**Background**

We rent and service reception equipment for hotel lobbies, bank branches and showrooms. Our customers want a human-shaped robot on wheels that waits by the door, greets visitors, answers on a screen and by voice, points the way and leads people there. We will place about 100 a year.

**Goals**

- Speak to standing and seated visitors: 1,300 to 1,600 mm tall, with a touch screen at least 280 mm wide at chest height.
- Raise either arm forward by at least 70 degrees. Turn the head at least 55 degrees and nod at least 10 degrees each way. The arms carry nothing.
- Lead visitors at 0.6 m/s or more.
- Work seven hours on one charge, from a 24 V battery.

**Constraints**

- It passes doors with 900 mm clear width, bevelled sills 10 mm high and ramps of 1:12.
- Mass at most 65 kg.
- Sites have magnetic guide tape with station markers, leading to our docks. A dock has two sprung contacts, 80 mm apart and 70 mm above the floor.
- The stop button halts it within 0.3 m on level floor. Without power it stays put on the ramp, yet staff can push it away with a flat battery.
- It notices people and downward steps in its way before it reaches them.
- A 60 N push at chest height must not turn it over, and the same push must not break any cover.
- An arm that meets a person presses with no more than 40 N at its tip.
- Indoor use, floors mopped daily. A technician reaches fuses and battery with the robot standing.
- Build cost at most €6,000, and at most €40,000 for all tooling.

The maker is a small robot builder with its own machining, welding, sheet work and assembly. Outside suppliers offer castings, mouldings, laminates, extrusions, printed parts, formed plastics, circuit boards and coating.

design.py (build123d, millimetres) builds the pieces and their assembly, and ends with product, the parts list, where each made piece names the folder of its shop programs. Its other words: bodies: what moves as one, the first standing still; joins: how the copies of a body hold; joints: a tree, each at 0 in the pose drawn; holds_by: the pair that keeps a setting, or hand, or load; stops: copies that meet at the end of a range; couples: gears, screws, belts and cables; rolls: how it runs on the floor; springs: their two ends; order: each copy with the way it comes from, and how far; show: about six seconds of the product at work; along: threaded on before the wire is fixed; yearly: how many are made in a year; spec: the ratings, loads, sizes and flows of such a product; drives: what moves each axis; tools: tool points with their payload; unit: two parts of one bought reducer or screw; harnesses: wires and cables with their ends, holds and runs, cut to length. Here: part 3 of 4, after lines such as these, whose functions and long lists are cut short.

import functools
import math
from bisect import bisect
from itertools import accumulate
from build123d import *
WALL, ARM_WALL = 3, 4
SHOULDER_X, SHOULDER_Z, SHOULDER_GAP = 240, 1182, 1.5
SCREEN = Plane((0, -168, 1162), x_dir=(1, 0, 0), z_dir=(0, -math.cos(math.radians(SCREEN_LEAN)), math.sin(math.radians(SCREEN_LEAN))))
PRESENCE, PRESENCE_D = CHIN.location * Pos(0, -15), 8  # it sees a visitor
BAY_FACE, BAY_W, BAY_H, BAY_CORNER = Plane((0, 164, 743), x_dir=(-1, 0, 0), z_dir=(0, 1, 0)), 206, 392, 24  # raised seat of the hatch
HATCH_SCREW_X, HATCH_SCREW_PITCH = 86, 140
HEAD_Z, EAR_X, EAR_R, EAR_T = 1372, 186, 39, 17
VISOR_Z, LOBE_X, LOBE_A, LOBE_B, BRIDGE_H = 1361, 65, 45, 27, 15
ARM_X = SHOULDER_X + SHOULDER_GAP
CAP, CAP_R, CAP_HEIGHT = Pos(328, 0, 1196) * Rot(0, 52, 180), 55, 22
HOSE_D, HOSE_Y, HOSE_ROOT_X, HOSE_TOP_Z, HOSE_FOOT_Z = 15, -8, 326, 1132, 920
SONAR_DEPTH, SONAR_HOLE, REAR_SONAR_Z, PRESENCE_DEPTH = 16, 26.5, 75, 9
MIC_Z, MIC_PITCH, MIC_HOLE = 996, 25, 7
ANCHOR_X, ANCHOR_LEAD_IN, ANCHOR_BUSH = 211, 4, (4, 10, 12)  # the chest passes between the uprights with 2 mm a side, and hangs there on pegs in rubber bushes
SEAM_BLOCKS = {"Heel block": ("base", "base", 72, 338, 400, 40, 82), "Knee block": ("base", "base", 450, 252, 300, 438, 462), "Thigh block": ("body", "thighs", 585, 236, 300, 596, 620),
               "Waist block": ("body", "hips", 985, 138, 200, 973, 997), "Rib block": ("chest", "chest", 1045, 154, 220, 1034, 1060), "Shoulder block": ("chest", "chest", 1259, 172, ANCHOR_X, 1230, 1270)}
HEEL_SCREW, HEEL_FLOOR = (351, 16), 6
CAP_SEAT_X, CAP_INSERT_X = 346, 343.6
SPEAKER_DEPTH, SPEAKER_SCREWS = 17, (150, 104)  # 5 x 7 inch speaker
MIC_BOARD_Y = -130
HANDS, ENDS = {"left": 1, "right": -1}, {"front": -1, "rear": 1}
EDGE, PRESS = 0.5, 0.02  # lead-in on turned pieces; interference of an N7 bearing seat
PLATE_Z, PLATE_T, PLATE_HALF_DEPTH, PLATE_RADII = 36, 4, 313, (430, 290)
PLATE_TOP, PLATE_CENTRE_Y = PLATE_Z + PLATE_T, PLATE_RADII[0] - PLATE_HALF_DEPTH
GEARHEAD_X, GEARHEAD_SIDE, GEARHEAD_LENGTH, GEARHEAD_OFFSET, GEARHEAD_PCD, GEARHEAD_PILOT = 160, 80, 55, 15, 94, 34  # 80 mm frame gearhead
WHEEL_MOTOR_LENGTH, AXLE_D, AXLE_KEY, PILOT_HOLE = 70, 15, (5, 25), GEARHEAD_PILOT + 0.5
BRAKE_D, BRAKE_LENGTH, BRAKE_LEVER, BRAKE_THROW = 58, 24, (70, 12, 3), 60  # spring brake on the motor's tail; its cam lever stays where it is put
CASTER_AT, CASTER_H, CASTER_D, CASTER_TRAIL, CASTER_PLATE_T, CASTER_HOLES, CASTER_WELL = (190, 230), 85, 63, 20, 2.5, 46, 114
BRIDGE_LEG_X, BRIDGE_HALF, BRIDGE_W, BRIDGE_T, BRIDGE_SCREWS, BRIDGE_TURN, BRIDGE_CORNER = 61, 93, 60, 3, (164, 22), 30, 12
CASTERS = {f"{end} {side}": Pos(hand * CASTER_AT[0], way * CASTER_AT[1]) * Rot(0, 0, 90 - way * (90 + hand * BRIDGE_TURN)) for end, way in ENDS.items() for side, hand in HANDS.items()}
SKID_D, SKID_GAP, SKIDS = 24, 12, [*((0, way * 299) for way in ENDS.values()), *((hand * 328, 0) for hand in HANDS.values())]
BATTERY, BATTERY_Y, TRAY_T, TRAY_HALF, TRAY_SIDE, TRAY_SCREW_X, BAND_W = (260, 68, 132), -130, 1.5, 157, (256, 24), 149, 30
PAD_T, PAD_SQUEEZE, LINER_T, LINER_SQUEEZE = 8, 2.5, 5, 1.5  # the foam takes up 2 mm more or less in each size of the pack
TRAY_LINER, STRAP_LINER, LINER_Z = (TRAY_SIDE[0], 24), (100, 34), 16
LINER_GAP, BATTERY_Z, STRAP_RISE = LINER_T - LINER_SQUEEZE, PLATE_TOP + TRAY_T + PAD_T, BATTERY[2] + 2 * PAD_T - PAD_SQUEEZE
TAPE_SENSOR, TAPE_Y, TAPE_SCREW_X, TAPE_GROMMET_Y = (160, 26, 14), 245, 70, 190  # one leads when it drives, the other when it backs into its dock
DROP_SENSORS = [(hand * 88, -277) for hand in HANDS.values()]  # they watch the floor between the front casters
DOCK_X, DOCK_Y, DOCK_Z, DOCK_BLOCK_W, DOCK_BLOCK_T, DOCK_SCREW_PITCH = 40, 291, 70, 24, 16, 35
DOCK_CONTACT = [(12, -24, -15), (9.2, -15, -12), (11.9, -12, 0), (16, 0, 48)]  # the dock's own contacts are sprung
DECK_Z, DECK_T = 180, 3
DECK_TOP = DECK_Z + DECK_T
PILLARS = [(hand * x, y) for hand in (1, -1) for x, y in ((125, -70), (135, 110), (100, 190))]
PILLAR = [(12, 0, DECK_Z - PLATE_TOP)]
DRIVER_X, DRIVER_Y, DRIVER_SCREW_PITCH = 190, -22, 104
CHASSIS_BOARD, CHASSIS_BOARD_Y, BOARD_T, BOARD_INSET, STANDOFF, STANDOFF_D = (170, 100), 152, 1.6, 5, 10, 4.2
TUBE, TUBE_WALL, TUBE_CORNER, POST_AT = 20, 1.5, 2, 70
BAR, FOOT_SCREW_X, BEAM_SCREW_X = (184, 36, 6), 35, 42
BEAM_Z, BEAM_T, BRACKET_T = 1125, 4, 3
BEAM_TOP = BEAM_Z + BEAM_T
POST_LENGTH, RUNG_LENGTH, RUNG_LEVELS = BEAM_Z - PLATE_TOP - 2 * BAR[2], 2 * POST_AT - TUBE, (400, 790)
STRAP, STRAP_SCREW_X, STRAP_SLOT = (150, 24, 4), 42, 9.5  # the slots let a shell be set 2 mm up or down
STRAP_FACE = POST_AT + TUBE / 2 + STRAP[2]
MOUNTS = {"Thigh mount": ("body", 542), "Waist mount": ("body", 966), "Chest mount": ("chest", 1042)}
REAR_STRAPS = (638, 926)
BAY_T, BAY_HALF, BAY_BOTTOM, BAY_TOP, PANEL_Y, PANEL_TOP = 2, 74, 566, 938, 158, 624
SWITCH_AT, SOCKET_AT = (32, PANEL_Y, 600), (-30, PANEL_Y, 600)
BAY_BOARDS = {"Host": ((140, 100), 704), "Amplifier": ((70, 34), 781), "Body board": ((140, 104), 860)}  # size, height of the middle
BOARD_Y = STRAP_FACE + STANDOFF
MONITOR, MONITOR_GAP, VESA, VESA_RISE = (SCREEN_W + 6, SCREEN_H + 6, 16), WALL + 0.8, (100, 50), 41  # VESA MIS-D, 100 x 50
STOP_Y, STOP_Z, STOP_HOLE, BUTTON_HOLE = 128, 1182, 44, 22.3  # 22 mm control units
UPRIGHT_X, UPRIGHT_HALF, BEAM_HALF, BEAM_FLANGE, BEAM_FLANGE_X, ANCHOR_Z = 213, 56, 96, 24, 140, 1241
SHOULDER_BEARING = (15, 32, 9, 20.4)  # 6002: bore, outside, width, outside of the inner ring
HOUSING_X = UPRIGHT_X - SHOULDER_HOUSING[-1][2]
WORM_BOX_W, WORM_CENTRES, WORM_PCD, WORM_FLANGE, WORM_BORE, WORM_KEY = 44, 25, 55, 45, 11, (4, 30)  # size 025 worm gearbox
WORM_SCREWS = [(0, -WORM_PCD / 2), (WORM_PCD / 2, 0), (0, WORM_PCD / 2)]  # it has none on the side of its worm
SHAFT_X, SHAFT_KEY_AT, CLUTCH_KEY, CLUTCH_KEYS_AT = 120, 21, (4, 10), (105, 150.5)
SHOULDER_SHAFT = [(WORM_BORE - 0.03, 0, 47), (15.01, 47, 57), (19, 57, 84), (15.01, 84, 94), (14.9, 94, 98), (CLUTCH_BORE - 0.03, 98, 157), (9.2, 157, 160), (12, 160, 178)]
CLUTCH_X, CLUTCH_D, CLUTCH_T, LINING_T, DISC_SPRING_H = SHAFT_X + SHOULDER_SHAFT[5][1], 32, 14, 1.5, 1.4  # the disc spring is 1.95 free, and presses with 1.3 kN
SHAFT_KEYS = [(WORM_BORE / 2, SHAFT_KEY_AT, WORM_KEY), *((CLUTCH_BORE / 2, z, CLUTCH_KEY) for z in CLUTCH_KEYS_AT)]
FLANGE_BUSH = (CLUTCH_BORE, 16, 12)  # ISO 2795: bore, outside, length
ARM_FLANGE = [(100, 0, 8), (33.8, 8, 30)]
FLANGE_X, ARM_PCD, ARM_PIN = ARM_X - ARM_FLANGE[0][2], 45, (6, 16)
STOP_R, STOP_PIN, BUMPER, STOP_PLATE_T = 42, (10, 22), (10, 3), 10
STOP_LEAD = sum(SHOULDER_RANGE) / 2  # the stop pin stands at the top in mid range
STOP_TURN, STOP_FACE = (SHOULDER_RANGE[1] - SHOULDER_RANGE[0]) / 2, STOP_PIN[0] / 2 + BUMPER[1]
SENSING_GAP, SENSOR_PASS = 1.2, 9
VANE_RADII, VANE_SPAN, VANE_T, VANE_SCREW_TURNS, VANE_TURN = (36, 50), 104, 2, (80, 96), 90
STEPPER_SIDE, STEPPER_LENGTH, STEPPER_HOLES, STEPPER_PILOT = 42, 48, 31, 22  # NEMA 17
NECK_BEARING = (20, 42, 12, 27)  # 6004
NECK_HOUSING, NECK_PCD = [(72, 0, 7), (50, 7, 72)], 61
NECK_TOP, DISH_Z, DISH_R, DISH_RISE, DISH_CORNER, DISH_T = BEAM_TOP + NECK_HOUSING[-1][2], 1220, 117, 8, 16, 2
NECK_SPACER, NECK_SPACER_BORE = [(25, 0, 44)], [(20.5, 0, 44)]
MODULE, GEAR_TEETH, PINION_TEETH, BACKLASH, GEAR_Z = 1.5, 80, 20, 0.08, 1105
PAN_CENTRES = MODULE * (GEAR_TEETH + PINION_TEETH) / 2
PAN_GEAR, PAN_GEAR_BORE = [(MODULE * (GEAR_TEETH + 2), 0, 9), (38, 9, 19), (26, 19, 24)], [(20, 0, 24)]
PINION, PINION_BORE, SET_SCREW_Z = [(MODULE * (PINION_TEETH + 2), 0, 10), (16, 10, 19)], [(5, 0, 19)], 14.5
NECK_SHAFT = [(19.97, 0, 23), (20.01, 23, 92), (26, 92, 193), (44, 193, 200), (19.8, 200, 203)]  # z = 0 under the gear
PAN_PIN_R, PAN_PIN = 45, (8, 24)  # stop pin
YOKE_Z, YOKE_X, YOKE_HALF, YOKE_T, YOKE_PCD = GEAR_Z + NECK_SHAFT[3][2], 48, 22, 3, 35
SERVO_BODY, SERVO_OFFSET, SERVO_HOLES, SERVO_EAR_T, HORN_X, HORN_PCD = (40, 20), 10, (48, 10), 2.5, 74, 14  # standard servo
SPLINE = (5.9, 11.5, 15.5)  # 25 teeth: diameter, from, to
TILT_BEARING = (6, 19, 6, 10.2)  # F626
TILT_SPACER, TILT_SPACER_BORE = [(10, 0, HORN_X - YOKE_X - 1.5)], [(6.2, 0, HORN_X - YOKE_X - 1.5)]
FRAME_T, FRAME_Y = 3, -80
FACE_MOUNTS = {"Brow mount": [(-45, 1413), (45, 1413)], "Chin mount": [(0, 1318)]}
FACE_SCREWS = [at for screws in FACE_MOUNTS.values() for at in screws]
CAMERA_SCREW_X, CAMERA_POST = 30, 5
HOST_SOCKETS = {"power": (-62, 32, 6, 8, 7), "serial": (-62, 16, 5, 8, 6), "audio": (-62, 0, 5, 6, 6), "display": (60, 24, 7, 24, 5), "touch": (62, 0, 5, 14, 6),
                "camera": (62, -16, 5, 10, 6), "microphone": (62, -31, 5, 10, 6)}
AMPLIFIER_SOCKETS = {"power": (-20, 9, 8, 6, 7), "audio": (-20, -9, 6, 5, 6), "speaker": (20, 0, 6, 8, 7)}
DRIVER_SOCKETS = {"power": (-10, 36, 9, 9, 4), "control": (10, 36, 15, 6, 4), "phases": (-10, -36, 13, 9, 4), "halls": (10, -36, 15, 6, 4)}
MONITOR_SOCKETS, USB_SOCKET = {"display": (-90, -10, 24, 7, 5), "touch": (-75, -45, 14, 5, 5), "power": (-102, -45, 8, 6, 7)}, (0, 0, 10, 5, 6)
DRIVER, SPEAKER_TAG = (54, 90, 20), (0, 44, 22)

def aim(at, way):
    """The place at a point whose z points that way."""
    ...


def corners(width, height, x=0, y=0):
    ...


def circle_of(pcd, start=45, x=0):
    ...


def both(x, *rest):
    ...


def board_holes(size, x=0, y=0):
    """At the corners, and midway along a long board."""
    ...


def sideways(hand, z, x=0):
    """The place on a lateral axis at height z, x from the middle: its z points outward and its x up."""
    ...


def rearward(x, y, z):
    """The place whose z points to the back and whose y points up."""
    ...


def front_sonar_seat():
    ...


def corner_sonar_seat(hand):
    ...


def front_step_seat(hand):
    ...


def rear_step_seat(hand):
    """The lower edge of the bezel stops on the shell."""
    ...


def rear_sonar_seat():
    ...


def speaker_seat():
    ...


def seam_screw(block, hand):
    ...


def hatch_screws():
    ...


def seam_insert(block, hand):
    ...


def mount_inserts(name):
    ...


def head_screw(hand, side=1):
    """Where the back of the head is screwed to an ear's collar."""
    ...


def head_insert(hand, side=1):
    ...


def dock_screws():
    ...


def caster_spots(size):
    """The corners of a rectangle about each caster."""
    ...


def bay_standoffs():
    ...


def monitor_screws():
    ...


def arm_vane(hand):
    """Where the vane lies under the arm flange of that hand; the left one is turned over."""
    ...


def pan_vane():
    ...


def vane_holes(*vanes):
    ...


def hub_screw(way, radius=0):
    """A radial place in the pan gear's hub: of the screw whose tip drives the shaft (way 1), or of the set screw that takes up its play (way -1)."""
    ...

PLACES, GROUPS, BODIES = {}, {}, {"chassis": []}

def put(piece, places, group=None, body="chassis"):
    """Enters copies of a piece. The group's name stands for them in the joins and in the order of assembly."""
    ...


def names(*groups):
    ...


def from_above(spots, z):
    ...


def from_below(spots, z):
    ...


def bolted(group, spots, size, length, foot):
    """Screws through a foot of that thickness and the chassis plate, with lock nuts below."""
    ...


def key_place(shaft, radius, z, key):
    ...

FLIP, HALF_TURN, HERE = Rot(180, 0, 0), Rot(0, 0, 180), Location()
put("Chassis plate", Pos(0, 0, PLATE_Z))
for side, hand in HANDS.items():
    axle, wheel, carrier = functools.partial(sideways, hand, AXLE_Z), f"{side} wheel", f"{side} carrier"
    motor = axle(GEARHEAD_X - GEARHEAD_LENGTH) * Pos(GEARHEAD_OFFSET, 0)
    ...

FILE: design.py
for corner, place in CASTERS.items():
    x, y, _ = place.position
    bolts = [place * Pos(*at) for at in corners(CASTER_HOLES, CASTER_HOLES)]
    put("Caster bridge", place * Pos(0, 0, PLATE_TOP), f"{corner} bridge")
    put("Caster plate", place * Pos(0, 0, CASTER_H), f"{corner} caster")
    put("Caster fork", Pos(x, y, CASTER_H), f"{corner} caster", f"{corner} fork")
    put("Caster wheel", Pos(x, y + CASTER_TRAIL) * sideways(1, CASTER_D / 2), f"{corner} caster", f"{corner} caster wheel")
    put("Screw M6x16", [bolt * Pos(0, 0, CASTER_H + BRIDGE_T) for bolt in bolts], f"{corner} caster screws")
    put("Lock nut M6", [bolt * Pos(0, 0, CASTER_H - CASTER_PLATE_T) * FLIP for bolt in bolts], f"{corner} caster nuts")
bolted("bridge", caster_spots(BRIDGE_SCREWS), 6, 16, BRIDGE_T)
for k, (x, y) in enumerate(SKIDS, 1):
    put("Skid", Pos(x, y, PLATE_Z), f"skid {k}")
    put("Insert M5", Pos(x, y, PLATE_Z), f"skid {k} inserts")
put("Screw M5x12", from_above(SKIDS, PLATE_TOP), "skid screws")

put("Tape sensor", [turn * Pos(0, -TAPE_Y, PLATE_Z) for turn in (HERE, HALF_TURN)])
put("Screw M4x10", from_below(corners(2 * TAPE_SCREW_X, 2 * TAPE_Y), PLATE_Z - 6), "tape sensor screws")
put("Drop sensor", from_above(DROP_SENSORS, PLATE_TOP))
put("Nut M18", from_below(DROP_SENSORS, PLATE_Z))
put("Plate grommet", [Pos(0, way * TAPE_GROMMET_Y, PLATE_TOP) for way in ENDS.values()])
put("Battery tray", Pos(0, BATTERY_Y, PLATE_TOP))
put("Battery pad", [Pos(0, BATTERY_Y, BATTERY_Z + z) for z in (-PAD_T, BATTERY[2])])
put("Battery", Pos(0, BATTERY_Y, BATTERY_Z))
put("Tray liner", [Pos(0, BATTERY_Y) * turn * rearward(0, BATTERY[1] / 2 - LINER_SQUEEZE, PLATE_TOP + LINER_Z) for turn in (HERE, HALF_TURN)])
put("Strap liner", [Pos(0, BATTERY_Y) * sideways(hand, BATTERY_Z + BATTERY[2] / 2, BATTERY[0] / 2) for hand in (1, -1)])
put("Battery strap", Pos(0, BATTERY_Y, PLATE_TOP + TRAY_T))
put("Screw M4x8", from_above(both(TRAY_SCREW_X, BATTERY_Y), PLATE_TOP + 2 * TRAY_T), "strap screws")
put("Dock block", from_above(both(DOCK_X, DOCK_Y), PLATE_TOP))
put("Dock contact", [rearward(*at) for at in both(DOCK_X, DOCK_Y + DOCK_BLOCK_T / 2, DOCK_Z)])
put("Thin nut M12", [rearward(*at) * FLIP for at in both(DOCK_X, DOCK_Y - DOCK_BLOCK_T / 2, DOCK_Z)])
put("Screw M5x12", [contact * Pos(0, 0, DOCK_CONTACT[0][1]) * FLIP for contact in PLACES["Dock contact"]], "contact screws")
put("Screw M4x10", from_above(dock_screws(), PLATE_TOP + 6), "dock screws")

put("Foot bar", from_above([(0, -POST_AT), (0, POST_AT)], PLATE_TOP))
put("Post", [Pos(x, y, PLATE_TOP + BAR[2]) * Rot(0, 0, 180 * (x > 0)) for x, y in corners(2 * POST_AT, 2 * POST_AT)])
put("Rung", [Rot(0, 0, 90 * k) * Pos(-RUNG_LENGTH / 2, -POST_AT, z) * Rot(0, 90, 0) for z in RUNG_LEVELS for k in range(4)])
put("Top bar", [turn * Pos(0, -POST_AT, BEAM_Z - BAR[2]) for turn in (HERE, HALF_TURN)])
put("Cross strap", [rearward(0, -STRAP_FACE, z) for _, z in MOUNTS.values()], "front straps")
put("Bay strap", [rearward(0, STRAP_FACE - STRAP[2], z) for z in REAR_STRAPS], "rear straps")
bolted("frame", corners(2 * FOOT_SCREW_X, 2 * POST_AT), 8, 20, BAR[2])

put("Deck pillar", from_above(PILLARS, PLATE_TOP))
put("Screw M5x12", from_below(PILLARS, PLATE_Z), "pillar screws")
put("Deck", Pos(0, 0, DECK_Z))
put("Screw M5x12", from_above(PILLARS, DECK_TOP), "deck screws")
put("Press nut", from_below(corners(2 * DRIVER_X, DRIVER_SCREW_PITCH, 0, DRIVER_Y), DECK_Z))
put("Wheel driver", from_above(both(DRIVER_X, DRIVER_Y), DECK_TOP))
put("Screw M4x8", from_above(corners(2 * DRIVER_X, DRIVER_SCREW_PITCH, 0, DRIVER_Y), DECK_TOP + 3), "driver screws")
put("Standoff", from_above(board_holes(CHASSIS_BOARD, 0, CHASSIS_BOARD_Y), DECK_Z), "deck standoffs")
put("Chassis board", Pos(0, CHASSIS_BOARD_Y, DECK_Z + STANDOFF))
put("Screw M3x6", from_above(board_holes(CHASSIS_BOARD, 0, CHASSIS_BOARD_Y), DECK_Z + STANDOFF + BOARD_T), "chassis board screws")

put("Bay plate", HERE)
put("Screw M4x6", [rearward(*at) for z in REAR_STRAPS for at in both(STRAP_SCREW_X, STRAP_FACE + BAY_T, z)], "bay screws")
put("Standoff", bay_standoffs(), "bay standoffs")
for board, (_, height) in BAY_BOARDS.items():
    put(board, rearward(0, BOARD_Y, height), "bay boards")
put("Screw M3x6", [place * Pos(0, 0, STANDOFF + BOARD_T) for place in bay_standoffs()], "bay board screws")
put("Key switch", rearward(*SWITCH_AT))
put("Switch contacts", rearward(*SWITCH_AT) * Pos(0, 0, -BAY_T) * FLIP * Rot(0, 0, 90))
put("Charging socket", rearward(*SOCKET_AT))
put("Nut M16", rearward(*SOCKET_AT) * Pos(0, 0, -BAY_T) * FLIP)

put("Shoulder beam", HERE)
for side, hand in HANDS.items():
    fixed, arm = functools.partial(sideways, hand, SHOULDER_Z), f"{side} arm"
    turning = lambda x: fixed(x) * Rot(0, 0, hand * STOP_LEAD)
    box = Pos(hand * (HOUSING_X - WORM_BOX_W / 2), 0, SHOULDER_Z)
    motor = box * Plane((0, WORM_FLANGE, -WORM_CENTRES), x_dir=(0, 0, 1), z_dir=(0, -1, 0)).location
    put("Worm box", box, f"{side} worm drive")
    put("Worm wheel", turning(HOUSING_X - WORM_BOX_W / 2), f"{side} worm drive", arm)
    put("Shoulder motor", motor, f"{side} worm drive")
    put("Worm", motor, f"{side} worm drive", f"{side} worm")
    put("Screw M5x55", [fixed(HOUSING_X - WORM_BOX_W) * Pos(*at) * FLIP for at in WORM_SCREWS], f"{side} worm box screws")
    put("Shoulder housing", fixed(HOUSING_X), f"{side} housing")
    put("Stop plate", fixed(UPRIGHT_X + BEAM_T), f"{side} stop plate")
    put("Screw M5x25", [fixed(UPRIGHT_X + BEAM_T + STOP_PLATE_T) * Pos(*at) for at in circle_of(WORM_PCD)], f"{side} housing screws")
    put("Shoulder shaft", turning(SHAFT_X), f"{side} shaft", arm)
    for (radius, z, key), group in zip(SHAFT_KEYS, ("shaft keys", "shaft keys", "outer key")):
        put("Key {}x{}".format(*key), key_place(turning(SHAFT_X), radius, z, key), f"{side} {group}", arm)
    for which, x in (("inner", SHAFT_X + SHOULDER_SHAFT[2][1] - SHOULDER_BEARING[2]), ("outer", SHAFT_X + SHOULDER_SHAFT[2][2])):
        put("Shoulder bearing inner", fixed(x), f"{side} {which} bearing", arm)
        put("Shoulder bearing outer", fixed(x), f"{side} {which} bearing")
    outer_plate = FLANGE_X + ARM_FLANGE[-1][2] + LINING_T
    for piece, x in (("Clutch plate", CLUTCH_X), ("Clutch lining", FLANGE_X - LINING_T), ("Arm flange", FLANGE_X), ("Clutch lining", outer_plate - LINING_T), ("Clutch plate", outer_plate),
                     ("Disc spring", outer_plate + CLUTCH_T), ("Lock nut M12", outer_plate + CLUTCH_T + DISC_SPRING_H)):
        put(piece, turning(x), f"{side} clutch", arm)
    put("Dowel 10x22", turning(ARM_X - STOP_PIN[1]) * Pos(STOP_R, 0), f"{side} stop pin", arm)
    put("Dowel 6x16", turning(FLANGE_X) * Pos(-STOP_R, 0), f"{side} arm pin", arm)
    put("Flange bush", [turning(FLANGE_X + EDGE + FLANGE_BUSH[2]) * FLIP, turning(FLANGE_X + ARM_FLANGE[-1][2] - EDGE - FLANGE_BUSH[2])], f"{side} bushes", arm)
    put("Home vane", turning(FLANGE_X) * arm_vane(hand), f"{side} vane", arm)
    put("Screw M3x8", [turning(FLANGE_X - VANE_T) * Pos(*at) * FLIP for at in vane_holes(arm_vane(hand))], f"{side} vane screws", arm)
    put("Bumper", [fixed(UPRIGHT_X + BEAM_T + STOP_PLATE_T / 2) * Rot(0, 0, way * STOP_TURN) * aim((STOP_R, way * STOP_FACE, 0), (0, way, 0)) for way in (hand, -hand)], f"{side} bumpers")
    put("Home sensor", Pos(0, STOP_R) * fixed(FLANGE_X - VANE_T - SENSING_GAP), f"{side} home sensor")
    put("Sensor nut", Pos(0, STOP_R) * fixed(UPRIGHT_X) * FLIP, f"{side} sensor nut")

put("Neck housing", Pos(0, 0, BEAM_TOP))
put("Screw M4x10", from_below(circle_of(NECK_PCD), BEAM_Z), "neck screws")
for which, z in (("lower", BEAM_TOP), ("upper", BEAM_TOP + NECK_BEARING[2] + NECK_SPACER[0][2])):
    put("Neck bearing inner", Pos(0, 0, z), f"{which} neck bearing", "neck")
    put("Neck bearing outer", Pos(0, 0, z), f"{which} neck bearing")
put("Neck dish", Pos(0, 0, NECK_TOP))
put("Neck spacer", Pos(0, 0, BEAM_TOP + NECK_BEARING[2]), body="neck")
put("Neck shaft", Pos(0, 0, GEAR_Z), body="neck")
put("Pan gear", Pos(0, 0, GEAR_Z), body="neck")
put("Set screw M4x8", Pos(0, 0, GEAR_Z) * hub_screw(-1, NECK_SHAFT[0][0] / 2 + 8), body="neck")
put("Screw M5x12", Pos(0, 0, GEAR_Z) * hub_screw(1, PAN_GEAR[1][0] / 2), "driving screw", "neck")
put("Dowel 8x24", Pos(-PAN_PIN_R, 0, GEAR_Z), body="neck")
put("Home vane", Pos(0, 0, GEAR_Z) * pan_vane(), "pan vane", "neck")
put("Screw M3x8", from_above(vane_holes(pan_vane()), GEAR_Z + PAN_GEAR[0][2] + VANE_T), "pan vane screws", "neck")
put("Home sensor", from_below([(0, -PAN_PIN_R)], GEAR_Z + PAN_GEAR[0][2] + VANE_T + SENSING_GAP), "pan home sensor")
put("Sensor nut", Pos(0, -PAN_PIN_R, BEAM_TOP), "pan sensor nut")
PINION_PLACE = Pos(PAN_CENTRES, 0) * Rot(0, 0, 180 / PINION_TEETH)

put("Pan motor", Pos(PAN_CENTRES, 0, BEAM_TOP) * Rot(0, 0, 90) * FLIP, "pan stepper")
put("Pan rotor", PINION_PLACE * Pos(0, 0, BEAM_TOP) * FLIP, "pan stepper", "pan rotor")
put("Screw M3x8", from_below(corners(STEPPER_HOLES, STEPPER_HOLES, PAN_CENTRES), BEAM_Z), "pan stepper screws")
put("Pan pinion", PINION_PLACE * Pos(0, 0, GEAR_Z), body="pan rotor")
put("Set screw M4x5", PINION_PLACE * sideways(1, GEAR_Z + SET_SCREW_Z, 2 + 5), body="pan rotor")
put("Neck yoke", Pos(0, 0, YOKE_Z), body="neck")
put("Screw M4x10", from_above(circle_of(YOKE_PCD), YOKE_Z + YOKE_T), "yoke screws", "neck")
put("Neck cable bush", Pos(0, 0, GEAR_Z + NECK_SHAFT[-1][2]), body="neck")
SERVO = sideways(1, HEAD_Z, YOKE_X)
put("Tilt servo", SERVO, "servo", "neck")
put("Servo shaft", SERVO, "servo", "head")
put("Servo horn", SERVO, body="head")
put("Screw M3x6", SERVO * Pos(0, 0, SPLINE[2] + 2), "spline screw", "head")
put("Screw M3x6", [SERVO * Pos(*at, SERVO_EAR_T) for at in corners(*SERVO_HOLES, -SERVO_OFFSET)], "servo screws", "neck")
put("Screw M3x6", [sideways(1, HEAD_Z, HORN_X + FRAME_T) * Pos(*at) for at in circle_of(HORN_PCD)], "horn screws", "head")
put("Tilt spacer", sideways(-1, HEAD_Z, YOKE_X), body="neck")
put("Tilt bearing inner", sideways(-1, HEAD_Z, YOKE_X + TILT_SPACER[0][2]), "tilt bearing", "neck")
put("Tilt bearing outer", sideways(-1, HEAD_Z, YOKE_X + TILT_SPACER[0][2]), "tilt bearing", "head")
put("Screw M6x45", sideways(-1, HEAD_Z, YOKE_X + TILT_SPACER[0][2] + TILT_BEARING[2]), body="neck")
put("Lock nut M6", sideways(-1, HEAD_Z, YOKE_X - YOKE_T) * FLIP, "tilt nut", "neck")
for piece in ("Head frame", "Face shell", "Head cover", "Visor", *FACE_MOUNTS):
    put(piece, HERE, body="head")
put("Camera", rearward(0, FRAME_Y, VISOR_Z), body="head")
put("Screw M3x6", [rearward(*at) for at in both(CAMERA_SCREW_X, FRAME_Y + FRAME_T, VISOR_Z)], "camera screws", "head")
for piece, spots in FACE_MOUNTS.items():
    put("Insert M4", [rearward(x, FRAME_Y, z) for x, z in spots], f"{piece} inserts", "head")
put("Screw M4x10", [rearward(x, FRAME_Y + FRAME_T, z) for x, z in FACE_SCREWS], "face screws", "head")
for side, hand in HANDS.items():
    put("Ear", Rot(0, 0, 90 - 90 * hand), f"{side} ear", "head")
    put("Insert M4", head_insert(hand), f"{side} ear inserts", "head")
    put("Button screw", head_screw(hand) * Pos(0, 0, 0.3), "head cover screws", "head")  # the head bears on the rim of the hollow collar

put("Screen bracket", HERE)
put("Touch screen", SCREEN.offset(-MONITOR_GAP).location)
put("Screw M4x8", monitor_screws(), "screen screws")
put("Button bracket", HERE)
put("Stop button", rearward(0, STOP_Y, STOP_Z))
put("Stop contacts", rearward(0, STOP_Y - BRACKET_T, STOP_Z) * FLIP * Rot(0, 0, 90))
put("Screw M6x16", from_above(corners(2 * BEAM_SCREW_X, 2 * POST_AT), BEAM_TOP + BRACKET_T), "beam screws")

for piece in ("Base front", "Base rear", "Body front", "Body rear", "Chest front", "Chest rear", "Speaker ring", "Microphone holder", "Left ankle knob", "Right ankle knob", *MOUNTS):
    put(piece, HERE)
for piece in MOUNTS:
    put("Insert M5", mount_inserts(piece), f"{piece} inserts")
    put("Captive screw", [place * Pos(0, 0, STRAP[2]) for place in mount_inserts(piece)], f"{piece} screws")
for seam_piece in SEAM_BLOCKS:
    for side, hand in HANDS.items():
        put(seam_piece, Rot(0, 0, 90 - 90 * hand), f"{side} {seam_piece}")
        put("Insert M4", seam_insert(seam_piece, hand), f"{side} {seam_piece} inserts")
        put("Button screw", seam_screw(seam_piece, hand), f"{SEAM_BLOCKS[seam_piece][0]} seam screws")
for side, hand in HANDS.items():
    put("Anchor bush", sideways(hand, ANCHOR_Z, ANCHOR_X - ANCHOR_BUSH[2]), f"{side} Shoulder block bush")
    put("Screw M4x16", sideways(hand, ANCHOR_Z, UPRIGHT_X + BEAM_T), "anchor screws")
    for end, turn in (("front", HERE), ("rear", HALF_TURN)):
        put(f"{side.title()} skirt block", turn, f"{end} skirt blocks")
    put("Corner sonar", corner_sonar_seat(hand), "front sonars")
    put("Step sensor", front_step_seat(hand), "front step sensors")
    put("Step sensor", rear_step_seat(hand), "rear step sensors")
put("Sonar", front_sonar_seat(), "front sonars")
put("Sonar", rear_sonar_seat(), "rear sonar")
put("Captive screw", from_above(both(*HEEL_SCREW), PLATE_TOP + HEEL_FLOOR), "heel screws")
put("Speaker", speaker_seat())
put("Tapping screw", [speaker_seat() * Pos(*at, 2) for at in corners(*SPEAKER_SCREWS)], "speaker screws")
put("Microphones", rearward(0, MIC_BOARD_Y, MIC_Z))
put("Tapping screw", [rearward(*at) for at in both(MIC_PITCH / 2, MIC_BOARD_Y + BOARD_T, MIC_Z)], "microphone screws")
put("Presence sensor", PRESENCE)
put("Nut strip", [BAY_FACE.location * Pos(x, 0, -WALL - PLATE_T) for x in (-HATCH_SCREW_X, HATCH_SCREW_X)])
put("Hatch", BAY_FACE.location)
put("Button screw", [place * Pos(0, 0, WALL) for place in hatch_screws()], "hatch screws")

for side, hand in HANDS.items():
    arm, turn = f"{side} arm", Rot(0, 0, 90 - 90 * hand)
    seats = [sideways(hand, SHOULDER_Z, ARM_X + ARM_WALL) * Pos(*at) for at in circle_of(ARM_PCD, 45 + hand * STOP_LEAD)]
    put(f"{side.title()} arm", HERE, arm, arm)
    put("Arm hose", Pos(0, HOSE_Y) * turn, f"{side} hose", arm)
    put("Captive screw", seats, f"{side} arm screws", arm)
    put("Insert M3", sideways(hand, SHOULDER_Z, CAP_INSERT_X), f"{side} cap insert", arm)
    put("Shoulder cap", turn * CAP, f"{side} cap", arm)
    put("Screw M3x6", sideways(hand, SHOULDER_Z, CAP_SEAT_X), f"{side} cap screw", arm)


# ---------------------------------------------------------------- wiring
# Rails: BATTERY, 24 V 20 Ah, fused at 15 A. +24V, through the key switch, fused at 3 A. +24V_MOTOR, through two 16 A relays in series;
#   behind it +24V_LEFT and +24V_RIGHT for the wheel drivers, fused at 7.5 A each, and +24V_ARMS, fused at 3 A.
#   From +24V come +5V (1 A on each board) and +12V (3 A: host, display, amplifier); from +24V_ARMS comes +6V5 (2 A: servo). Dock and socket charge at 2 A through diodes.
#   The charger's plug bridges the socket's third pin, INHIBIT, to GND, which holds both relays off.
# Wheel motors (3.8 A, 5.5 A peak) and their Hall sensors: 8 A drivers on the deck, by the motor leads; the drivers hang on the chassis board, by the driver looms.
# Wheel brakes (0.21 A each): a transistor on the chassis board, by the brake lead. They are lifted only while it drives.
# Step and drop sensors, sonars and tape sensors: chassis board, by the sensor looms and the tail loom.
# Shoulder (1.5 A) and pan (1.2 A) steppers, home switches and presence sensor: DRV8825 modules and inputs of the body board, by the shoulder looms.
# Tilt servo (body board; TILT is a two-way bus, and a nod that meets a load is reversed) and camera (host): the neck loom, through the hollow pan shaft. Display, touch glass and microphones: host, by the media loom.
# The stop button lies in series with the coils of both relays and both brakes, by the right shoulder loom and the main loom: it cuts every drive, and the springs brake the wheels.
# The key's third position, RELEASE, lifts the brakes with all else off. The motor rail is then open, so the robot is pushed freely. With a dead pack the brakes' levers do the same. There are no fans.
def sensor_pins(*signals, rail="+5V"):
    return [net for signal in signals for net in (rail, "GND", signal)]


def coil_pins(*motors):
    return [f"{motor}_{end}" for motor in motors for end in ("A1", "A2", "B1", "B2")]


def control_pins(side):
    return ["GND", f"{side}_PWM", f"{side}_WAY", "HALT", f"{side}_PULSE"]


# The sockets of the two boards: series, and the net on each pin
PLUGS = {
    "Chassis board": {"J1": ("XT30", ["GND", "BATTERY"]), "J2": ("VH", ["+24V_LEFT", "GND"]), "J3": ("VH", ["+24V_RIGHT", "GND"]), "J4": ("PH", control_pins("LEFT")), "J5": ("PH", control_pins("RIGHT")),
                      "J6": ("PH", [*sensor_pins("NOSE_L", "STEP_L", "SONAR_L"), *sensor_pins("TAPE", rail="+24V"), "MARKER"]), "J7": ("PH", sensor_pins("NOSE_R", "STEP_R", "SONAR_R", "SONAR_F")),
                      "J8": ("XH", ["DOCK", "GND"]), "J9": ("VH", ["+24V", "+24V_ARMS", "GND"]), "J10": ("XH", ["KEY", "+24V", "RELEASE", "SOCKET", "GND", "INHIBIT", "LINK_UP", "LINK_DOWN", "GND", "STOP"]),
                      "J11": ("XH", [*sensor_pins("TAIL_L", "TAIL_R", "SONAR_B"), *sensor_pins("TAPE_B", rail="+24V")]), "J12": ("XH", 2 * ["BRAKE_FEED", "BRAKE_RETURN"])},
    "Body board": {"J1": ("VH", ["+24V", "+24V_ARMS", "GND"]), "J2": ("PH", ["LINK_UP", "LINK_DOWN", "GND", "STOP"]), "J3": ("XH", coil_pins("LEFT", "PAN")), "J4": ("XH", coil_pins("RIGHT")),
                   "J5": ("PH", [*sensor_pins("HOME_L", rail="+24V"), *sensor_pins("PRESENCE")]), "J6": ("PH", [*sensor_pins("HOME_R", "HOME_PAN", rail="+24V"), "+24V", "STOP"]),
                   "J7": ("XH", ["GND", "+6V5", "TILT"]), "J8": ("XH", ["+12V", "GND", "TO_HOST", "FROM_HOST", "GND", "+12V", "GND"]), "J9": ("XH", ["+12V", "GND"])},
}
UP, DOWN, FRONT, BACK, LEFT = [0, 0, 1], [0, 0, -1], [0, -1, 0], [0, 1, 0], [1, 0, 0]
TIE_MOUNTS, PIGTAILS, TIE_SADDLE = [], [], 5


def plug(board, ref, **more):
    return {"board": f"{board}-1", "ref": ref, **more}


def end_at(copy, by, at, out, **more):
    return {"on": copy, "by": by, "at": list(at), "out": list(out), **more}


def end_on(piece, number, by, at, out=UP, row=LEFT, **more):
    """An end on that copy of a piece, given in the piece's own coordinates."""
    place = PLACES[piece][number - 1]
    way = lambda vector: list((place * Pos(*vector)).position - place.position)
    return end_at(f"{piece}-{number}", by, (place * Pos(*at)).position, way(out), row=way(row), **more)


def socket_end(piece, socket, z, by, number=1, way=1, **more):
    x, y, length, width, height = socket
    return end_on(piece, number, by, (x, y, z + way * height), (0, 0, way), LEFT if length >= width else BACK, **more)


def mount(holder, at, along, d):
    """A bundle of that diameter, tied to a mount that is stuck on top of the holder."""
    TIE_MOUNTS.extend({holder} - set(TIE_MOUNTS))
    put("Tie mount", Plane(at, x_dir=Vector(*along).cross(Vector(*UP)), z_dir=(0, 0, 1)).location, f"{holder} tie mounts")
    return {"tie": names(f"{holder} tie mounts")[-1], "at": [at[0], at[1], at[2] + TIE_SADDLE + d / 2], "along": list(along)}


def post_tie(number, face, z, d):
    """A bundle of that diameter, tied to one face of a post."""
    x, y = corners(2 * POST_AT, 2 * POST_AT)[number - 1]
    return {"tie": f"Post-{number}", "at": [x + face[0] * (TUBE + d) / 2, y + face[1] * (TUBE + d) / 2, z], "along": UP}


def riser(number, face, levels, d):
    return {f"tie {z}": post_tie(number, face, z, d) for z in levels}


def rung_tie(level, hand, y, d):
    """A bundle of that diameter, tied to the outside of a side rung."""
    return {"tie": f"Rung-{4 * level + 3 - hand}", "at": [hand * (POST_AT + (TUBE + d) / 2), y, RUNG_LEVELS[level]], "along": BACK}


def pillar_tie(number, face, z, d):
    x, y = PILLARS[number - 1]
    return {"tie": f"Deck pillar-{number}", "at": [x + face[0] * (PILLAR[0][0] + d) / 2, y + face[1] * (PILLAR[0][0] + d) / 2, z], "along": UP}


def taut(holds):
    """A run that lies straight along these holds."""
    ties = list(holds)
    return [item for a, b in zip(ties, ties[1:]) for item in (a, round(math.dist(holds[a]["at"], holds[b]["at"])) + 1)] + ties[-1:]


def fan_out(start, nets, *branches):
    """Wires from the pins of one end, in turn, to its branches: end, size, amps, and a colour for each pin there (a dash where it is empty)."""
    targets = [(f"{end}.{pin}", f"{size} {colour}", amps) for end, size, amps, colours in branches for pin, colour in enumerate(colours.split(), 1) if colour != "-"]
    return [[net, f"{start}.{pin}", *target] for pin, (net, target) in enumerate(zip(nets, targets, strict=True), 1)]


def from_board(board, ref, *branches):
    return fan_out(ref, PLUGS[board][ref][1], *branches)


def sensor(end, cores=3, size="AWG24"):
    return end, size, 0.05, " ".join(("brown", "blue", "black", "white")[:cores])


def harness(name, after, ends, holds, runs, wires=(), cables=()):
    return {"name": name, "after": after, "ends": ends, "holds": holds, "runs": runs, "wires": list(wires), "cables": list(cables)}


def covered(cover, *via):
    return {"via": list(via), "cover": cover}


CHASSIS, BODY = "Chassis board", "Body board"
SIDES = [(side, hand, number) for number, (side, hand) in enumerate(HANDS.items(), 1)]
FRAME_BUILT, FRONT_ON = names("face screws")[-1], names("anchor screws")[-1]


def pigtail(name, mate, lead, nets, at, way, *run, size="AWG24", keyed="it reaches only its own sensor"):
    """A sensor in a shell or under the plate comes with a short lead and an inline plug, so that it can come off. Gives the loom's half of the pair."""
    half = {"by": f"JST SM {len(nets)}", "at": at, "keyed": keyed}
    ends = {"sensor": lead, "plug": {**half, "out": way, "mates": mate, "fitted_in_place": True}}
    PIGTAILS.append(harness(name, FRONT_ON, ends, {}, [covered("twisted", "plug", *run, "sensor")], fan_out("plug", nets, sensor("sensor", len(nets), size))))
    return {**half, "out": [-v for v in way], "mates": f"{name}.plug"}


def motor_lead(side, hand, number):
    outlet = (GEARHEAD_SIDE / 2 + 4, 0, 15 - WHEEL_MOTOR_LENGTH)
    ends = {"motor": end_on("Wheel motor", number, "lead", outlet, LEFT, BACK, pitch=1.6), "phases": socket_end("Wheel driver", DRIVER_SOCKETS["phases"], DRIVER[2], "JST VH 3", number),
            "halls": socket_end("Wheel driver", DRIVER_SOCKETS["halls"], DRIVER[2], "JST XH 5", number)}
    nets = [f"{side.upper()}_{net}" for net in ("U", "V", "W", "HALL_5V", "HALL_0V", "HALL_A", "HALL_B", "HALL_C")]
    return harness(f"{side.title()} motor lead", FRAME_BUILT, ends, {"deck": mount("Deck", (hand * 122, -50, DECK_TOP), (hand, 0, 0), 6)},
                   [covered("sleeve", "motor", 145, [hand * 62, -25, 200], "deck"), ["deck", 105 - 5 * hand, [hand * (DRIVER_X - 20) - 10, -57, 232], "phases"], ["deck", 110 + 5 * hand, [hand * (DRIVER_X - 20) + 10, -57, 232], "halls"]],
                   fan_out("motor", nets, ("phases", "AWG18 silicone", 3.8, "yellow green blue"), ("halls", "AWG26", 0.02, "red black yellow green blue")))


def driver_loom(side, hand, number):
    power, control = f"J{1 + number}", f"J{3 + number}"
    ends = {power: plug(CHASSIS, power, keyed="it reaches only its own side"), control: plug(CHASSIS, control, keyed="it reaches only its own side"),
            "power": socket_end("Wheel driver", DRIVER_SOCKETS["power"], DRIVER[2], "JST VH 2", number), "control": socket_end("Wheel driver", DRIVER_SOCKETS["control"], DRIVER[2], "JST PH 5", number)}
    return harness(f"{side.title()} driver loom", FRAME_BUILT, ends, {"deck": mount("Deck", (hand * 132, 76, DECK_TOP), (hand, -1, 0), 6)},
                   [[power, 105, [hand * 84, 112, 226], "deck"], [control, 110, [hand * 92, 130, 218], "deck"], ["deck", 115 - 5 * hand, [hand * (DRIVER_X - 8) - 10, 30, 230], "power"],
                    ["deck", 115 + 5 * hand, [hand * (DRIVER_X - 8) + 10, 30, 226], "control"]],
                   from_board(CHASSIS, power, ("power", "AWG16 silicone", 3.8, "red black")) + from_board(CHASSIS, control, ("control", "AWG26", 0.01, "black white yellow orange green")))


def drop_sensor(number):
    return end_on("Drop sensor", number, "lead", (0, 0, 32))


def sonar(number, piece="Sonar"):
    return end_on(piece, number, "lead", (0, 0, -SONAR_DEPTH), DOWN)


def step_sensor(number):
    return end_on("Step sensor", number, "lead", (0, 0, -PRESENCE_DEPTH), DOWN)


def tape_sensor(number):
    return end_on("Tape sensor", number, "lead", (0, TAPE_SENSOR[1] / 2, -TAPE_SENSOR[2] / 2), BACK)


def sensor_loom(side, hand, number):
    ref, loom, ankle = f"J{5 + number}", f"{side.title()} sensor loom", [hand * 0.8, -0.55, 0.2]
    nets = PLUGS[CHASSIS][ref][1]
    ends = {ref: plug(CHASSIS, ref, fitted_in_place=True), "nose drop": drop_sensor(number),
            "step": pigtail(f"{side.title()} ankle lead", f"{loom}.step", step_sensor(2 * number - 1), nets[3:6], [hand * 236, 4, 236], ankle, 80, [hand * 282, -24, 254], [hand * 297, -25, 252],
                            size="AWG28", keyed="its pins and sockets lie the other way round than the sonar's"),
            "corner sonar": pigtail(f"{side.title()} sonar lead", f"{loom}.corner sonar", sonar(number, "Corner sonar"), nets[6:9], [hand * 232, 10, 256], ankle, 75, [hand * 280, -23, 264], size="AWG28")}
    edge = {name: mount("Deck", (hand * 148, y, DECK_TOP), BACK, 5) for name, y in (("edge", 5), ("brink", -71))}
    holds = {"deck": mount("Deck", (hand * 120, 165, DECK_TOP), LEFT, 6), "wing": mount("Deck", (hand * 190, 80, DECK_TOP), BACK, 6), **edge,
             "toe": mount("Chassis plate", (hand * 122, -186, PLATE_TOP), (2 * hand, 1, 0), 4)}
    runs = [[ref, 75, [hand * 88, 169, 218], "deck"], covered("sleeve", "deck", 135, [hand * 168, 160, 196], [hand * 188, 125, 194], "wing"),
            covered("twisted", "wing", 105, "step"), covered("twisted", "wing", 112, "corner sonar"),
            covered("sleeve", "wing", 95, [hand * 165, 48, 196], *taut(edge), 212, [hand * 148, -118, 165], [hand * 147, -165, 70], "toe"),
            covered("twisted", "toe", 150, [hand * 92, -222, 70], [hand * 88, -260, 102], "nose drop")]
    if hand > 0:
        ends["ahead"] = pigtail("Front tape lead", "Left sensor loom.ahead", tape_sensor(1), nets[-4:], [50, -200, 66], [-0.95, 0.3, 0], 105, [0, -TAPE_GROMMET_Y, PLATE_TOP], [0, -208, 25])
        runs.append(covered("twisted", "toe", 75, "ahead"))
    else:
        ends["ahead"] = pigtail("Front sonar lead", "Right sensor loom.ahead", sonar(1), sensor_pins("SONAR_F"), [-40, -108, 305], [0.9, -0.45, 0], 48)
        holds["post"] = post_tie(1, (-1, 0), 262, 3)
        runs.append(covered("twisted", "edge", 140, [-118, -35, 215], "post", 80, [-80, -90, 295], "ahead"))
    return harness(loom, FRONT_ON, ends, holds, runs,
                   from_board(CHASSIS, ref, sensor("nose drop"), sensor("step"), sensor("corner sonar"), sensor("ahead", 3 + (hand > 0))))


def tail_loom():
    ends = {"J11": plug(CHASSIS, "J11", fitted_in_place=True),
            "tape": pigtail("Rear tape lead", "Tail loom.tape", tape_sensor(2), sensor_pins("TAPE_B", rail="+24V"), [-42, TAPE_GROMMET_Y, 74], [0.9, 0, -0.4], 100, [0, TAPE_GROMMET_Y, PLATE_TOP], [0, 208, 25]),
            "sonar": pigtail("Rear sonar lead", "Tail loom.sonar", sonar(2), sensor_pins("SONAR_B"), [0, 250, 110], [0, 0.6, 0.8], 120, [0, 285, 128])}
    holds = {"pillar": pillar_tie(6, (1, 0), 135, 6), "right": mount("Chassis plate", (-62, 232, PLATE_TOP), (1, 1, 0), 5), "left": mount("Chassis plate", (45, 232, PLATE_TOP), LEFT, 3)}
    for side, hand, number in SIDES:
        bridge = CASTERS[f"rear {side}"] * Pos(-43 * hand, -10, CASTER_H + BRIDGE_T)
        holds[f"{side} bridge"] = mount(f"rear {side} bridge", tuple(bridge.position), tuple(bridge.x_axis.direction), 3)
        ends[f"{side} step"] = pigtail(f"{side.title()} step lead", f"Tail loom.{side} step", step_sensor(2 * number), sensor_pins(f"TAIL_{side[0].upper()}"),
                                       [hand * 195, 218, 112], [hand, 0, 0], 145, [hand * 222, 238, 114], [hand * 172, 266, 108])
    runs = [covered("sleeve", "J11", 150, [-48, 212, 222], [-62, 226, 182], "pillar", 120, [-88, 202, 70], "right"),
            covered("twisted", "right", 150, [-52, 256, 70], [-95, 262, 96], "right bridge", 55, "right step"),
            covered("twisted", "right", 118, [-20, 245, 48], "left", 135, [82, 242, 66], [112, 256, 96], "left bridge", 55, "left step"),
            covered("twisted", "pillar", 150, [-70, 210, 90], [-20, 226, 80], "sonar"), covered("twisted", "pillar", 75, "tape")]
    return harness("Tail loom", FRONT_ON, ends, holds, runs, from_board(CHASSIS, "J11", sensor("left step"), sensor("right step"), sensor("sonar"), sensor("tape")))


def brake_lead():
    ends = {"J12": plug(CHASSIS, "J12"), **{side: end_on("Wheel brake", number, "lead", (BRAKE_D / 2 + 4, 0, -BRAKE_LENGTH / 2), LEFT, BACK, pitch=1.6) for side, _, number in SIDES}}
    runs = [covered("twisted", "left", 160, [30, 14, 172], [54, 58, 176], "post"), covered("twisted", "right", 195, [-16, 8, 186], [46, 60, 186], "post"),
            covered("sleeve", "post", 150, [42, 92, 266], [36, 132, 246], "J12")]
    return harness("Brake lead", FRAME_BUILT, ends, {"post": post_tie(4, (-1, 0), 225, 4)}, runs, from_board(CHASSIS, "J12", *((side, "AWG24 flex", 0.21, "red black") for side in HANDS)))


def dock_lead():
    ends, holds, runs = {"J8": plug(CHASSIS, "J8")}, {}, []
    for side, hand, number in SIDES:
        (screw, place), pillar = GROUPS["contact screws"][number - 1], f"{side} pillar"
        ends[side], holds[pillar] = end_at(screw, "ring M5", place.position, UP, row=FRONT), pillar_tie(3 * number, (0, 1), 155, 2)
        runs.append([side, 135, [hand * 65, 245, 115], pillar, 190, [hand * 90, 222, 180], [hand * 45, 226, 230], "J8"])
    return harness("Dock lead", FRAME_BUILT, ends, holds, runs, from_board(CHASSIS, "J8", ("left", "AWG22", 2, "red"), ("right", "AWG22", 2, "black")))


def main_loom():
    ends = {"J9": plug(CHASSIS, "J9"), "J10": plug(CHASSIS, "J10"), "power": plug(BODY, "J1"), "link": plug(BODY, "J2"),
            "key": end_at("Switch contacts-1", "ferrule", (SWITCH_AT[0], PANEL_Y - 32, SWITCH_AT[2] + 11), UP, row=LEFT, pitch=10),
            "socket": end_on("Charging socket", 1, "solder", (0, 0, -17), DOWN, pitch=3)}
    trunk = riser(4, (1, 0), (280, 370, 470, 570, 670, 770), 7)
    holds = {**trunk, "shelf": mount("Bay plate", (25, 103, BAY_BOTTOM + BAY_T), LEFT, 3)}
    runs = [["J9", 130, [35, 108, 236], [84, 92, 250], "tie 280"], ["J10", 115, [60, 106, 230], [88, 88, 247], "tie 280"], covered("braid", *taut(trunk)),
            covered("twisted", "tie 570", 145, [84, 96, 615], [55, 120, 640], "key"), covered("twisted", "tie 570", 110, [85, 90, 598], [62, 102, 588], "shelf", 90, [-20, 110, 592], "socket"),
            ["tie 770", 125, [90, 100, 812], [78, 128, 828], "power"], ["tie 770", 130, [90, 95, 828], [78, 120, 846], "link"]]
    wires = from_board(CHASSIS, "J9", ("power", "AWG20", 2, "red orange black"))
    wires += from_board(CHASSIS, "J10", ("key", "AWG22", 2, "brown red blue"), ("socket", "AWG22", 2, "yellow black grey"), ("link", "AWG24", 0.45, "white green black violet"))
    return harness("Main loom", FRAME_BUILT, ends, holds, runs, wires)


def shoulder_loom(side, hand, number):
    motors, inputs = f"J{2 + number}", f"J{4 + number}"
    stepper = lambda piece, k: end_on(piece, k, "JST PH 6", (STEPPER_SIDE / 2 + 6, 0, 4 - STEPPER_LENGTH), LEFT, BACK, keyed="by the length of its branch")
    coils = lambda end, amps: (end, "AWG24", amps, "black - green red - blue")
    ends = {motors: plug(BODY, motors), inputs: plug(BODY, inputs), "motor": stepper("Shoulder motor", number), "home": end_on("Home sensor", number, "lead", (0, 0, -30), DOWN)}
    trunk = riser(3 + hand, (hand, 0), (965, 1060), 6.5)
    holds = {**trunk, "beam": mount("Shoulder beam", (hand * 100, 72, BEAM_TOP), BACK, 6.5)}
    runs = [[motors, 115, [hand * 50, 116, 915], [hand * 84, 96, 935], "tie 965"], [inputs, 130, [hand * 76, 118, 880], [hand * 88, 92, 915], "tie 965"],
            covered("braid", *taut(trunk), 120, [hand * 94, 106, 1108], "beam"), covered("twisted", "beam", 135, [hand * 104, 52, 1165], [hand * 122, 76, 1208], "motor"),
            covered("twisted", "beam", 160, [hand * 104, 42, 1168], [hand * 135, 44, 1192], "home")]
    if hand > 0:
        lead = end_at("Presence sensor-1", "lead", (PRESENCE * Pos(0, 0, -PRESENCE_DEPTH)).position, BACK, row=LEFT)
        ends |= {"pan": stepper("Pan motor", 1), "presence": pigtail("Presence lead", "Left shoulder loom.presence", lead, sensor_pins("PRESENCE"), [40, -126, 1078], [-0.65, -0.75, 0], 60)}
        holds["front"] = post_tie(3, (1, 0), 1075, 3)
        runs += [covered("twisted", "beam", 70, [84, 52, 1158], "pan"), covered("twisted", "tie 965", 195, [86, 0, 1025], "front", 95, [82, -94, 1098], "presence")]
        wires = from_board(BODY, motors, coils("motor", 1.5), coils("pan", 1.2)) + from_board(BODY, inputs, sensor("home"), sensor("presence"))
    else:
        ends |= {"pan home": end_on("Home sensor", 3, "lead", (0, 0, -30), DOWN), "stop": end_on("Stop contacts", 1, "ferrule", (0, 0, 38), UP, BACK, pitch=14)}
        holds["neck"] = mount("Shoulder beam", (-75, -5, BEAM_TOP), (1, -2, 0), 3)
        runs += [covered("twisted", "beam", 85, "neck", 120, [-22, -42, 1174], "pan home"), covered("twisted", "beam", 150, [-80, 46, 1150], [-25, 52, 1178], "stop")]
        wires = from_board(BODY, motors, coils("motor", 1.5)) + from_board(BODY, inputs, sensor("home"), sensor("pan home"), ("stop", "AWG24", 0.45, "red violet"))
    return harness(f"{side.title()} shoulder loom", FRONT_ON, ends, holds, runs, wires)


def host(socket, by, **more):
    return socket_end("Host", HOST_SOCKETS[socket], BOARD_T, by, **more)


def amplifier(socket, by):
    return socket_end("Amplifier", AMPLIFIER_SOCKETS[socket], BOARD_T, by)


def media_loom():
    ends = {"video": host("display", "DF13 2x15"), "touch port": host("touch", "JST PH 6"), "voice port": host("microphone", "JST PH 4", keyed="both are USB ports, and either serves"),
            "display": socket_end("Touch screen", MONITOR_SOCKETS["display"], -MONITOR[2], "DF13 2x15", way=-1), "touch": socket_end("Touch screen", MONITOR_SOCKETS["touch"], -MONITOR[2], "JST PH 6", way=-1),
            "microphones": socket_end("Microphones", USB_SOCKET, BOARD_T, "JST PH 4"), "J9": plug(BODY, "J9"), "power": socket_end("Touch screen", MONITOR_SOCKETS["power"], -MONITOR[2], "JST XH 2", way=-1)}
    trunk = riser(1, (-1, 0), (880, 940, 1015), 8.5)
    holds = {**trunk, "rung": rung_tie(1, -1, 10, 8.5)}
    runs = [["video", 195, [-86, 130, 736], [-106, 80, 772], "rung"], ["touch port", 195, [-84, 126, 712], [-104, 80, 760], "rung"], ["voice port", 215, [-84, 126, 684], [-102, 80, 745], "rung"],
            covered("braid", "rung", 145, [-85, -52, 815], *taut(trunk)), ["tie 1015", 160, [-90, -108, 1095], "display"], ["tie 1015", 145, [-82, -100, 1078], "touch"],
            ["tie 940", 160, [-86, -86, 975], [-62, -102, 996], [-22, -98, 997], "microphones"], covered("twisted", "J9", 160, [-78, 120, 828], [-96, 70, 803], "rung"),
            covered("twisted", "tie 1015", 145, [-96, -100, 1078], "power")]
    cables = [{"kind": "LVDS cable", "d": 4.5, "from": "video", "to": "display", "amps": 0.1}, {"kind": "USB cable", "d": 3, "from": "touch port", "to": "touch", "amps": 0.1},
              {"kind": "USB cable", "d": 3, "from": "voice port", "to": "microphones", "amps": 0.1}]
    return harness("Media loom", FRONT_ON, ends, holds, runs, from_board(BODY, "J9", ("power", "AWG22", 0.6, "yellow black")), cables)


def neck_loom():
    ends = {"J7": plug(BODY, "J7"), "camera port": host("camera", "JST PH 4", keyed="both are USB ports, and either serves"), "camera": socket_end("Camera", USB_SOCKET, -CAMERA_POST, "JST PH 4"),
            "servo": end_on("Tilt servo", 1, "lead", (-SERVO_OFFSET, 0, -27), DOWN, BACK)}
    holds = {"hip": post_tie(2, (-1, 0), 820, 3), "waist": post_tie(2, (0, -1), 905, 5), "bush": {"by": "Neck cable bush-1", "at": [0, 0, GEAR_Z + NECK_SHAFT[-1][2] - 3], "along": UP}}
    runs = [["camera port", 180, [-82, 124, 698], [-94, 85, 755], "hip", 95, [-84, 56, 862], "waist"], covered("bonded", "J7", 150, [-78, 120, 845], [-94, 80, 850], [-80, 54, 878], "waist"),
            ["waist", 435, [-20, 18, 1010], [0, 0, GEAR_Z - 10], "bush"], covered("bonded", "bush", 70, [3, 0, 1347], "servo"), ["bush", 125, [0, -28, 1365], "camera"]]
    return harness("Neck loom", FRAME_BUILT, ends, holds, runs, from_board(BODY, "J7", ("servo", "AWG24 flex", 1, "brown red orange")), [{"kind": "USB flex robot cable", "d": 3, "from": "camera port", "to": "camera", "amps": 0.3}])


def speaker_lead():
    trunk = riser(2, (-1, 0), (720, 595, 470), 3)
    holds = {**trunk, "rung": rung_tie(0, -1, 0, 3), "front": post_tie(1, (-1, 0), 335, 3)}
    run = covered("twisted", "amplifier", 140, [-50, 120, 778], [-84, 92, 756], *taut(trunk), 115, "rung", 110, "front", 175, [-82, -92, 290], [-30, -112, 252], "speaker")
    return harness("Speaker lead", FRONT_ON, {"amplifier": amplifier("speaker", "JST EH 2"), "speaker": end_on("Speaker", 1, "spade 4.8", SPEAKER_TAG, pitch=12)}, holds, [run],
                   fan_out("amplifier", ["SPEAKER+", "SPEAKER-"], ("speaker", "AWG22", 1.1, "red black")))

def battery_leads():
    """The pack's own lead ends in an inline plug close behind it, so that it is changed from the front."""
    pair, poles = {"by": "XT60", "at": [-20, -25, 185], "row": LEFT}, ("AWG16 silicone", 10, "black red")
    pack = {"pack": end_on("Battery", 1, "lead", (-30, BATTERY[1] / 2, 95), BACK, pitch=4), "plug": {**pair, "out": FRONT, "mates": "Battery lead.plug"}}
    board = {"J1": plug(CHASSIS, "J1"), "plug": {**pair, "out": BACK, "mates": "Pack lead.plug"}}
    return [harness("Pack lead", FRAME_BUILT, pack, {}, [covered("sleeve", "pack", 82, "plug")], fan_out("plug", PLUGS[CHASSIS]["J1"][1], ("pack", *poles))),
            harness("Battery lead", FRAME_BUILT, board, {"post": post_tie(2, (1, 0), 195, 6.5)}, [covered("sleeve", "plug", 115, "post", 105, [-52, 88, 242], "J1")], from_board(CHASSIS, "J1", ("plug", *poles)))]


HARNESSES = [
    *battery_leads(),
    *(loom(*side) for loom in (motor_lead, driver_loom, sensor_loom, shoulder_loom) for side in SIDES),
    tail_loom(), brake_lead(), dock_lead(), main_loom(), media_loom(), neck_loom(), speaker_lead(), *PIGTAILS,
    harness("Bay loom", FRAME_BUILT, {"J8": plug(BODY, "J8"), "host": host("power", "JST XH 2", keyed="12 V like the amplifier's, and either serves"), "serial": host("serial", "JST PH 3"), "amplifier": amplifier("power", "JST XH 2")}, {},
            [covered("twisted", "J8", 105, [48, 122, 776], "host"), covered("twisted", "J8", 130, [52, 130, 768], "serial"), covered("twisted", "J8", 45, [25, 120, 803], "amplifier")],
            from_board(BODY, "J8", ("host", "AWG22", 0.6, "yellow black"), ("serial", "AWG26", 0.01, "white green black"), ("amplifier", "AWG22", 0.9, "yellow black"))),
    harness("Audio lead", FRAME_BUILT, {"host": host("audio", "JST PH 2"), "amplifier": amplifier("audio", "JST PH 2")}, {}, [["host", 105, [38, 126, 734], "amplifier"]],
            cables=[{"kind": "2x0.08 screened cable", "d": 2.4, "from": "host", "to": "amplifier", "cores": [["AUDIO", "1", "1", "white", 0.01], ["GND", "2", "2", "black", 0.01]]}]),
]


# ---------------------------------------------------------------- joins and order of assembly
def joined(group, to, how):
    """Joins of each copy of a group: to the one copy of the other group, or to its copies in turn."""
    others = names(to)
    return [[name, others[k % len(others)], how] for k, name in enumerate(names(group))]


def step(group, way=None, travel=60):
    return {"put": names(group) if group in GROUPS else [group], **({"from": list(way), "travel": travel} if way else {})}


def along_axes(*groups, way=1, travel=35):
    """Steps for screws, inserts and the like: each comes in along its own axis."""
    steps = {}
    for group in groups:
        for name, place in GROUPS[group]:
            steps.setdefault((group, *(round(way * v, 5) for v in place.z_axis.direction)), []).append(name)
    return [{"put": put_in, "from": list(key[1:]), "travel": travel} for key, put_in in steps.items()]


def bench(name, steps, way=None, travel=150, **more):
    """A unit that is built aside, and then fitted."""
    return [{"group": name, "steps": steps}, {"put": [f"@{name}"], **({"from": list(way), "travel": travel} if way else more)}]


def bonded(group, way, travel=60):
    """A printed block gets its inserts, and is then set in its place."""
    return bench(group.lower(), [step(group), *along_axes(*(name for name in (f"{group} inserts", f"{group} bush") if name in GROUPS))], way, travel)


def seam_blocks(shell):
    return [(f"{side} {name}", hand) for name in SEAM_BLOCKS if SEAM_BLOCKS[name][0] == shell for side, hand in HANDS.items()]


def bond_seam_blocks(shell):
    return [one for group, hand in seam_blocks(shell) for one in bonded(group, (-hand, 0, -0.5 * ("Shoulder" in group)), 50)]


def drive_unit(side, hand):
    out = (hand, 0, 0)
    unit = [step(f"{side} gearmotor"), step(f"{side} bracket", out, 90), *along_axes(f"{side} gearhead screws", f"{side} linear bearings", f"{side} linear bearing screws", f"{side} wheel key"),
            step(f"{side} hub", out), *along_axes(f"{side} hub washer", f"{side} hub screw"), step(f"{side} wheel", out), *along_axes(f"{side} wheel screws")]
    return [*bench(f"{side} drive", unit, UP), step(f"{side} springs", UP, 80), *along_axes(f"{side} spring caps", f"{side} spring cap screws")]


def caster_unit(corner):
    """The nuts go in from the open sides of the bridge."""
    nuts = [{"put": names(f"{corner} caster nuts")[k::2], "path": [[0, 0, -12], list(CASTERS[corner].y_axis.direction * way * BRIDGE_W)]} for k, way in enumerate((-1, 1))]
    return bench(f"{corner} caster", [step(f"{corner} bridge"), step(f"{corner} caster", DOWN, 80), *along_axes(f"{corner} caster screws"), *nuts], UP)


def shoulder_unit(side, hand):
    out, inward = (hand, 0, 0), (-hand, 0, 0)
    plate, lining, flange, outer_lining, *outer_clutch = names(f"{side} clutch")
    unit = [step(f"{side} shaft"), step(f"{side} inner bearing", inward, 70), step(f"{side} outer bearing", out, 110), step(f"{side} housing", inward, 110), *along_axes(f"{side} shaft keys", travel=10),
            step(f"{side} worm drive", inward), *along_axes(f"{side} worm box screws", travel=65)]
    hub = [step(flange), *along_axes(f"{side} bushes", f"{side} arm pin"), *along_axes(f"{side} stop pin", way=-1), step(f"{side} vane", inward), *along_axes(f"{side} vane screws")]
    return [*bench(f"{side} shoulder", unit, path=[[-90 * hand, 0, 0], [0, 0, 160]]), *bench(f"{side} stops", [step(f"{side} stop plate"), *along_axes(f"{side} bumpers", way=-1, travel=15)], out),
            *along_axes(f"{side} housing screws"), step(f"{side} home sensor", inward, 25), *along_axes(f"{side} sensor nut", travel=25), step(plate, out, 90), step(lining, out, 90),
            *bench(f"{side} flange", hub, out, 90), step(outer_lining, out), *along_axes(f"{side} outer key", travel=10), *(step(name, out) for name in outer_clutch)]


def arm_unit(side, hand):
    out = (hand, 0, 0)
    unit = [step(f"{side} arm"), step(f"{side} hose", out), *along_axes(f"{side} cap insert")]
    return [*bench(f"{side} arm", unit, out), *along_axes(f"{side} arm screws", travel=130), step(f"{side} cap", out), *along_axes(f"{side} cap screw")]


def ladder(k, straps):
    """The front (k 0) or rear (k 1) side of the frame, welded flat in its jig."""
    out = BACK if k else FRONT
    return [step(f"Foot bar-{k + 1}"), {"put": [f"Post-{k + 1}", f"Post-{k + 3}"], "from": UP, "travel": 30}, {"put": [f"Rung-{2 * k + 1}", f"Rung-{2 * k + 5}"], "from": out, "travel": 40},
            step(f"Top bar-{k + 1}", UP), step(straps, out)]


POST_PAIRS = [(1, 3), (3, 4), (4, 2), (2, 1)]  # the posts at the ends of the front, left, rear and right rungs
BONDED = {"Base front": [group for group, _ in seam_blocks("base")],
          "Body front": [group for group, _ in seam_blocks("body")] + ["Thigh mount", "Waist mount"], "Chest front": [group for group, _ in seam_blocks("chest")] + ["Chest mount"],
          "Face shell": [*FACE_MOUNTS, "left ear", "right ear"]}
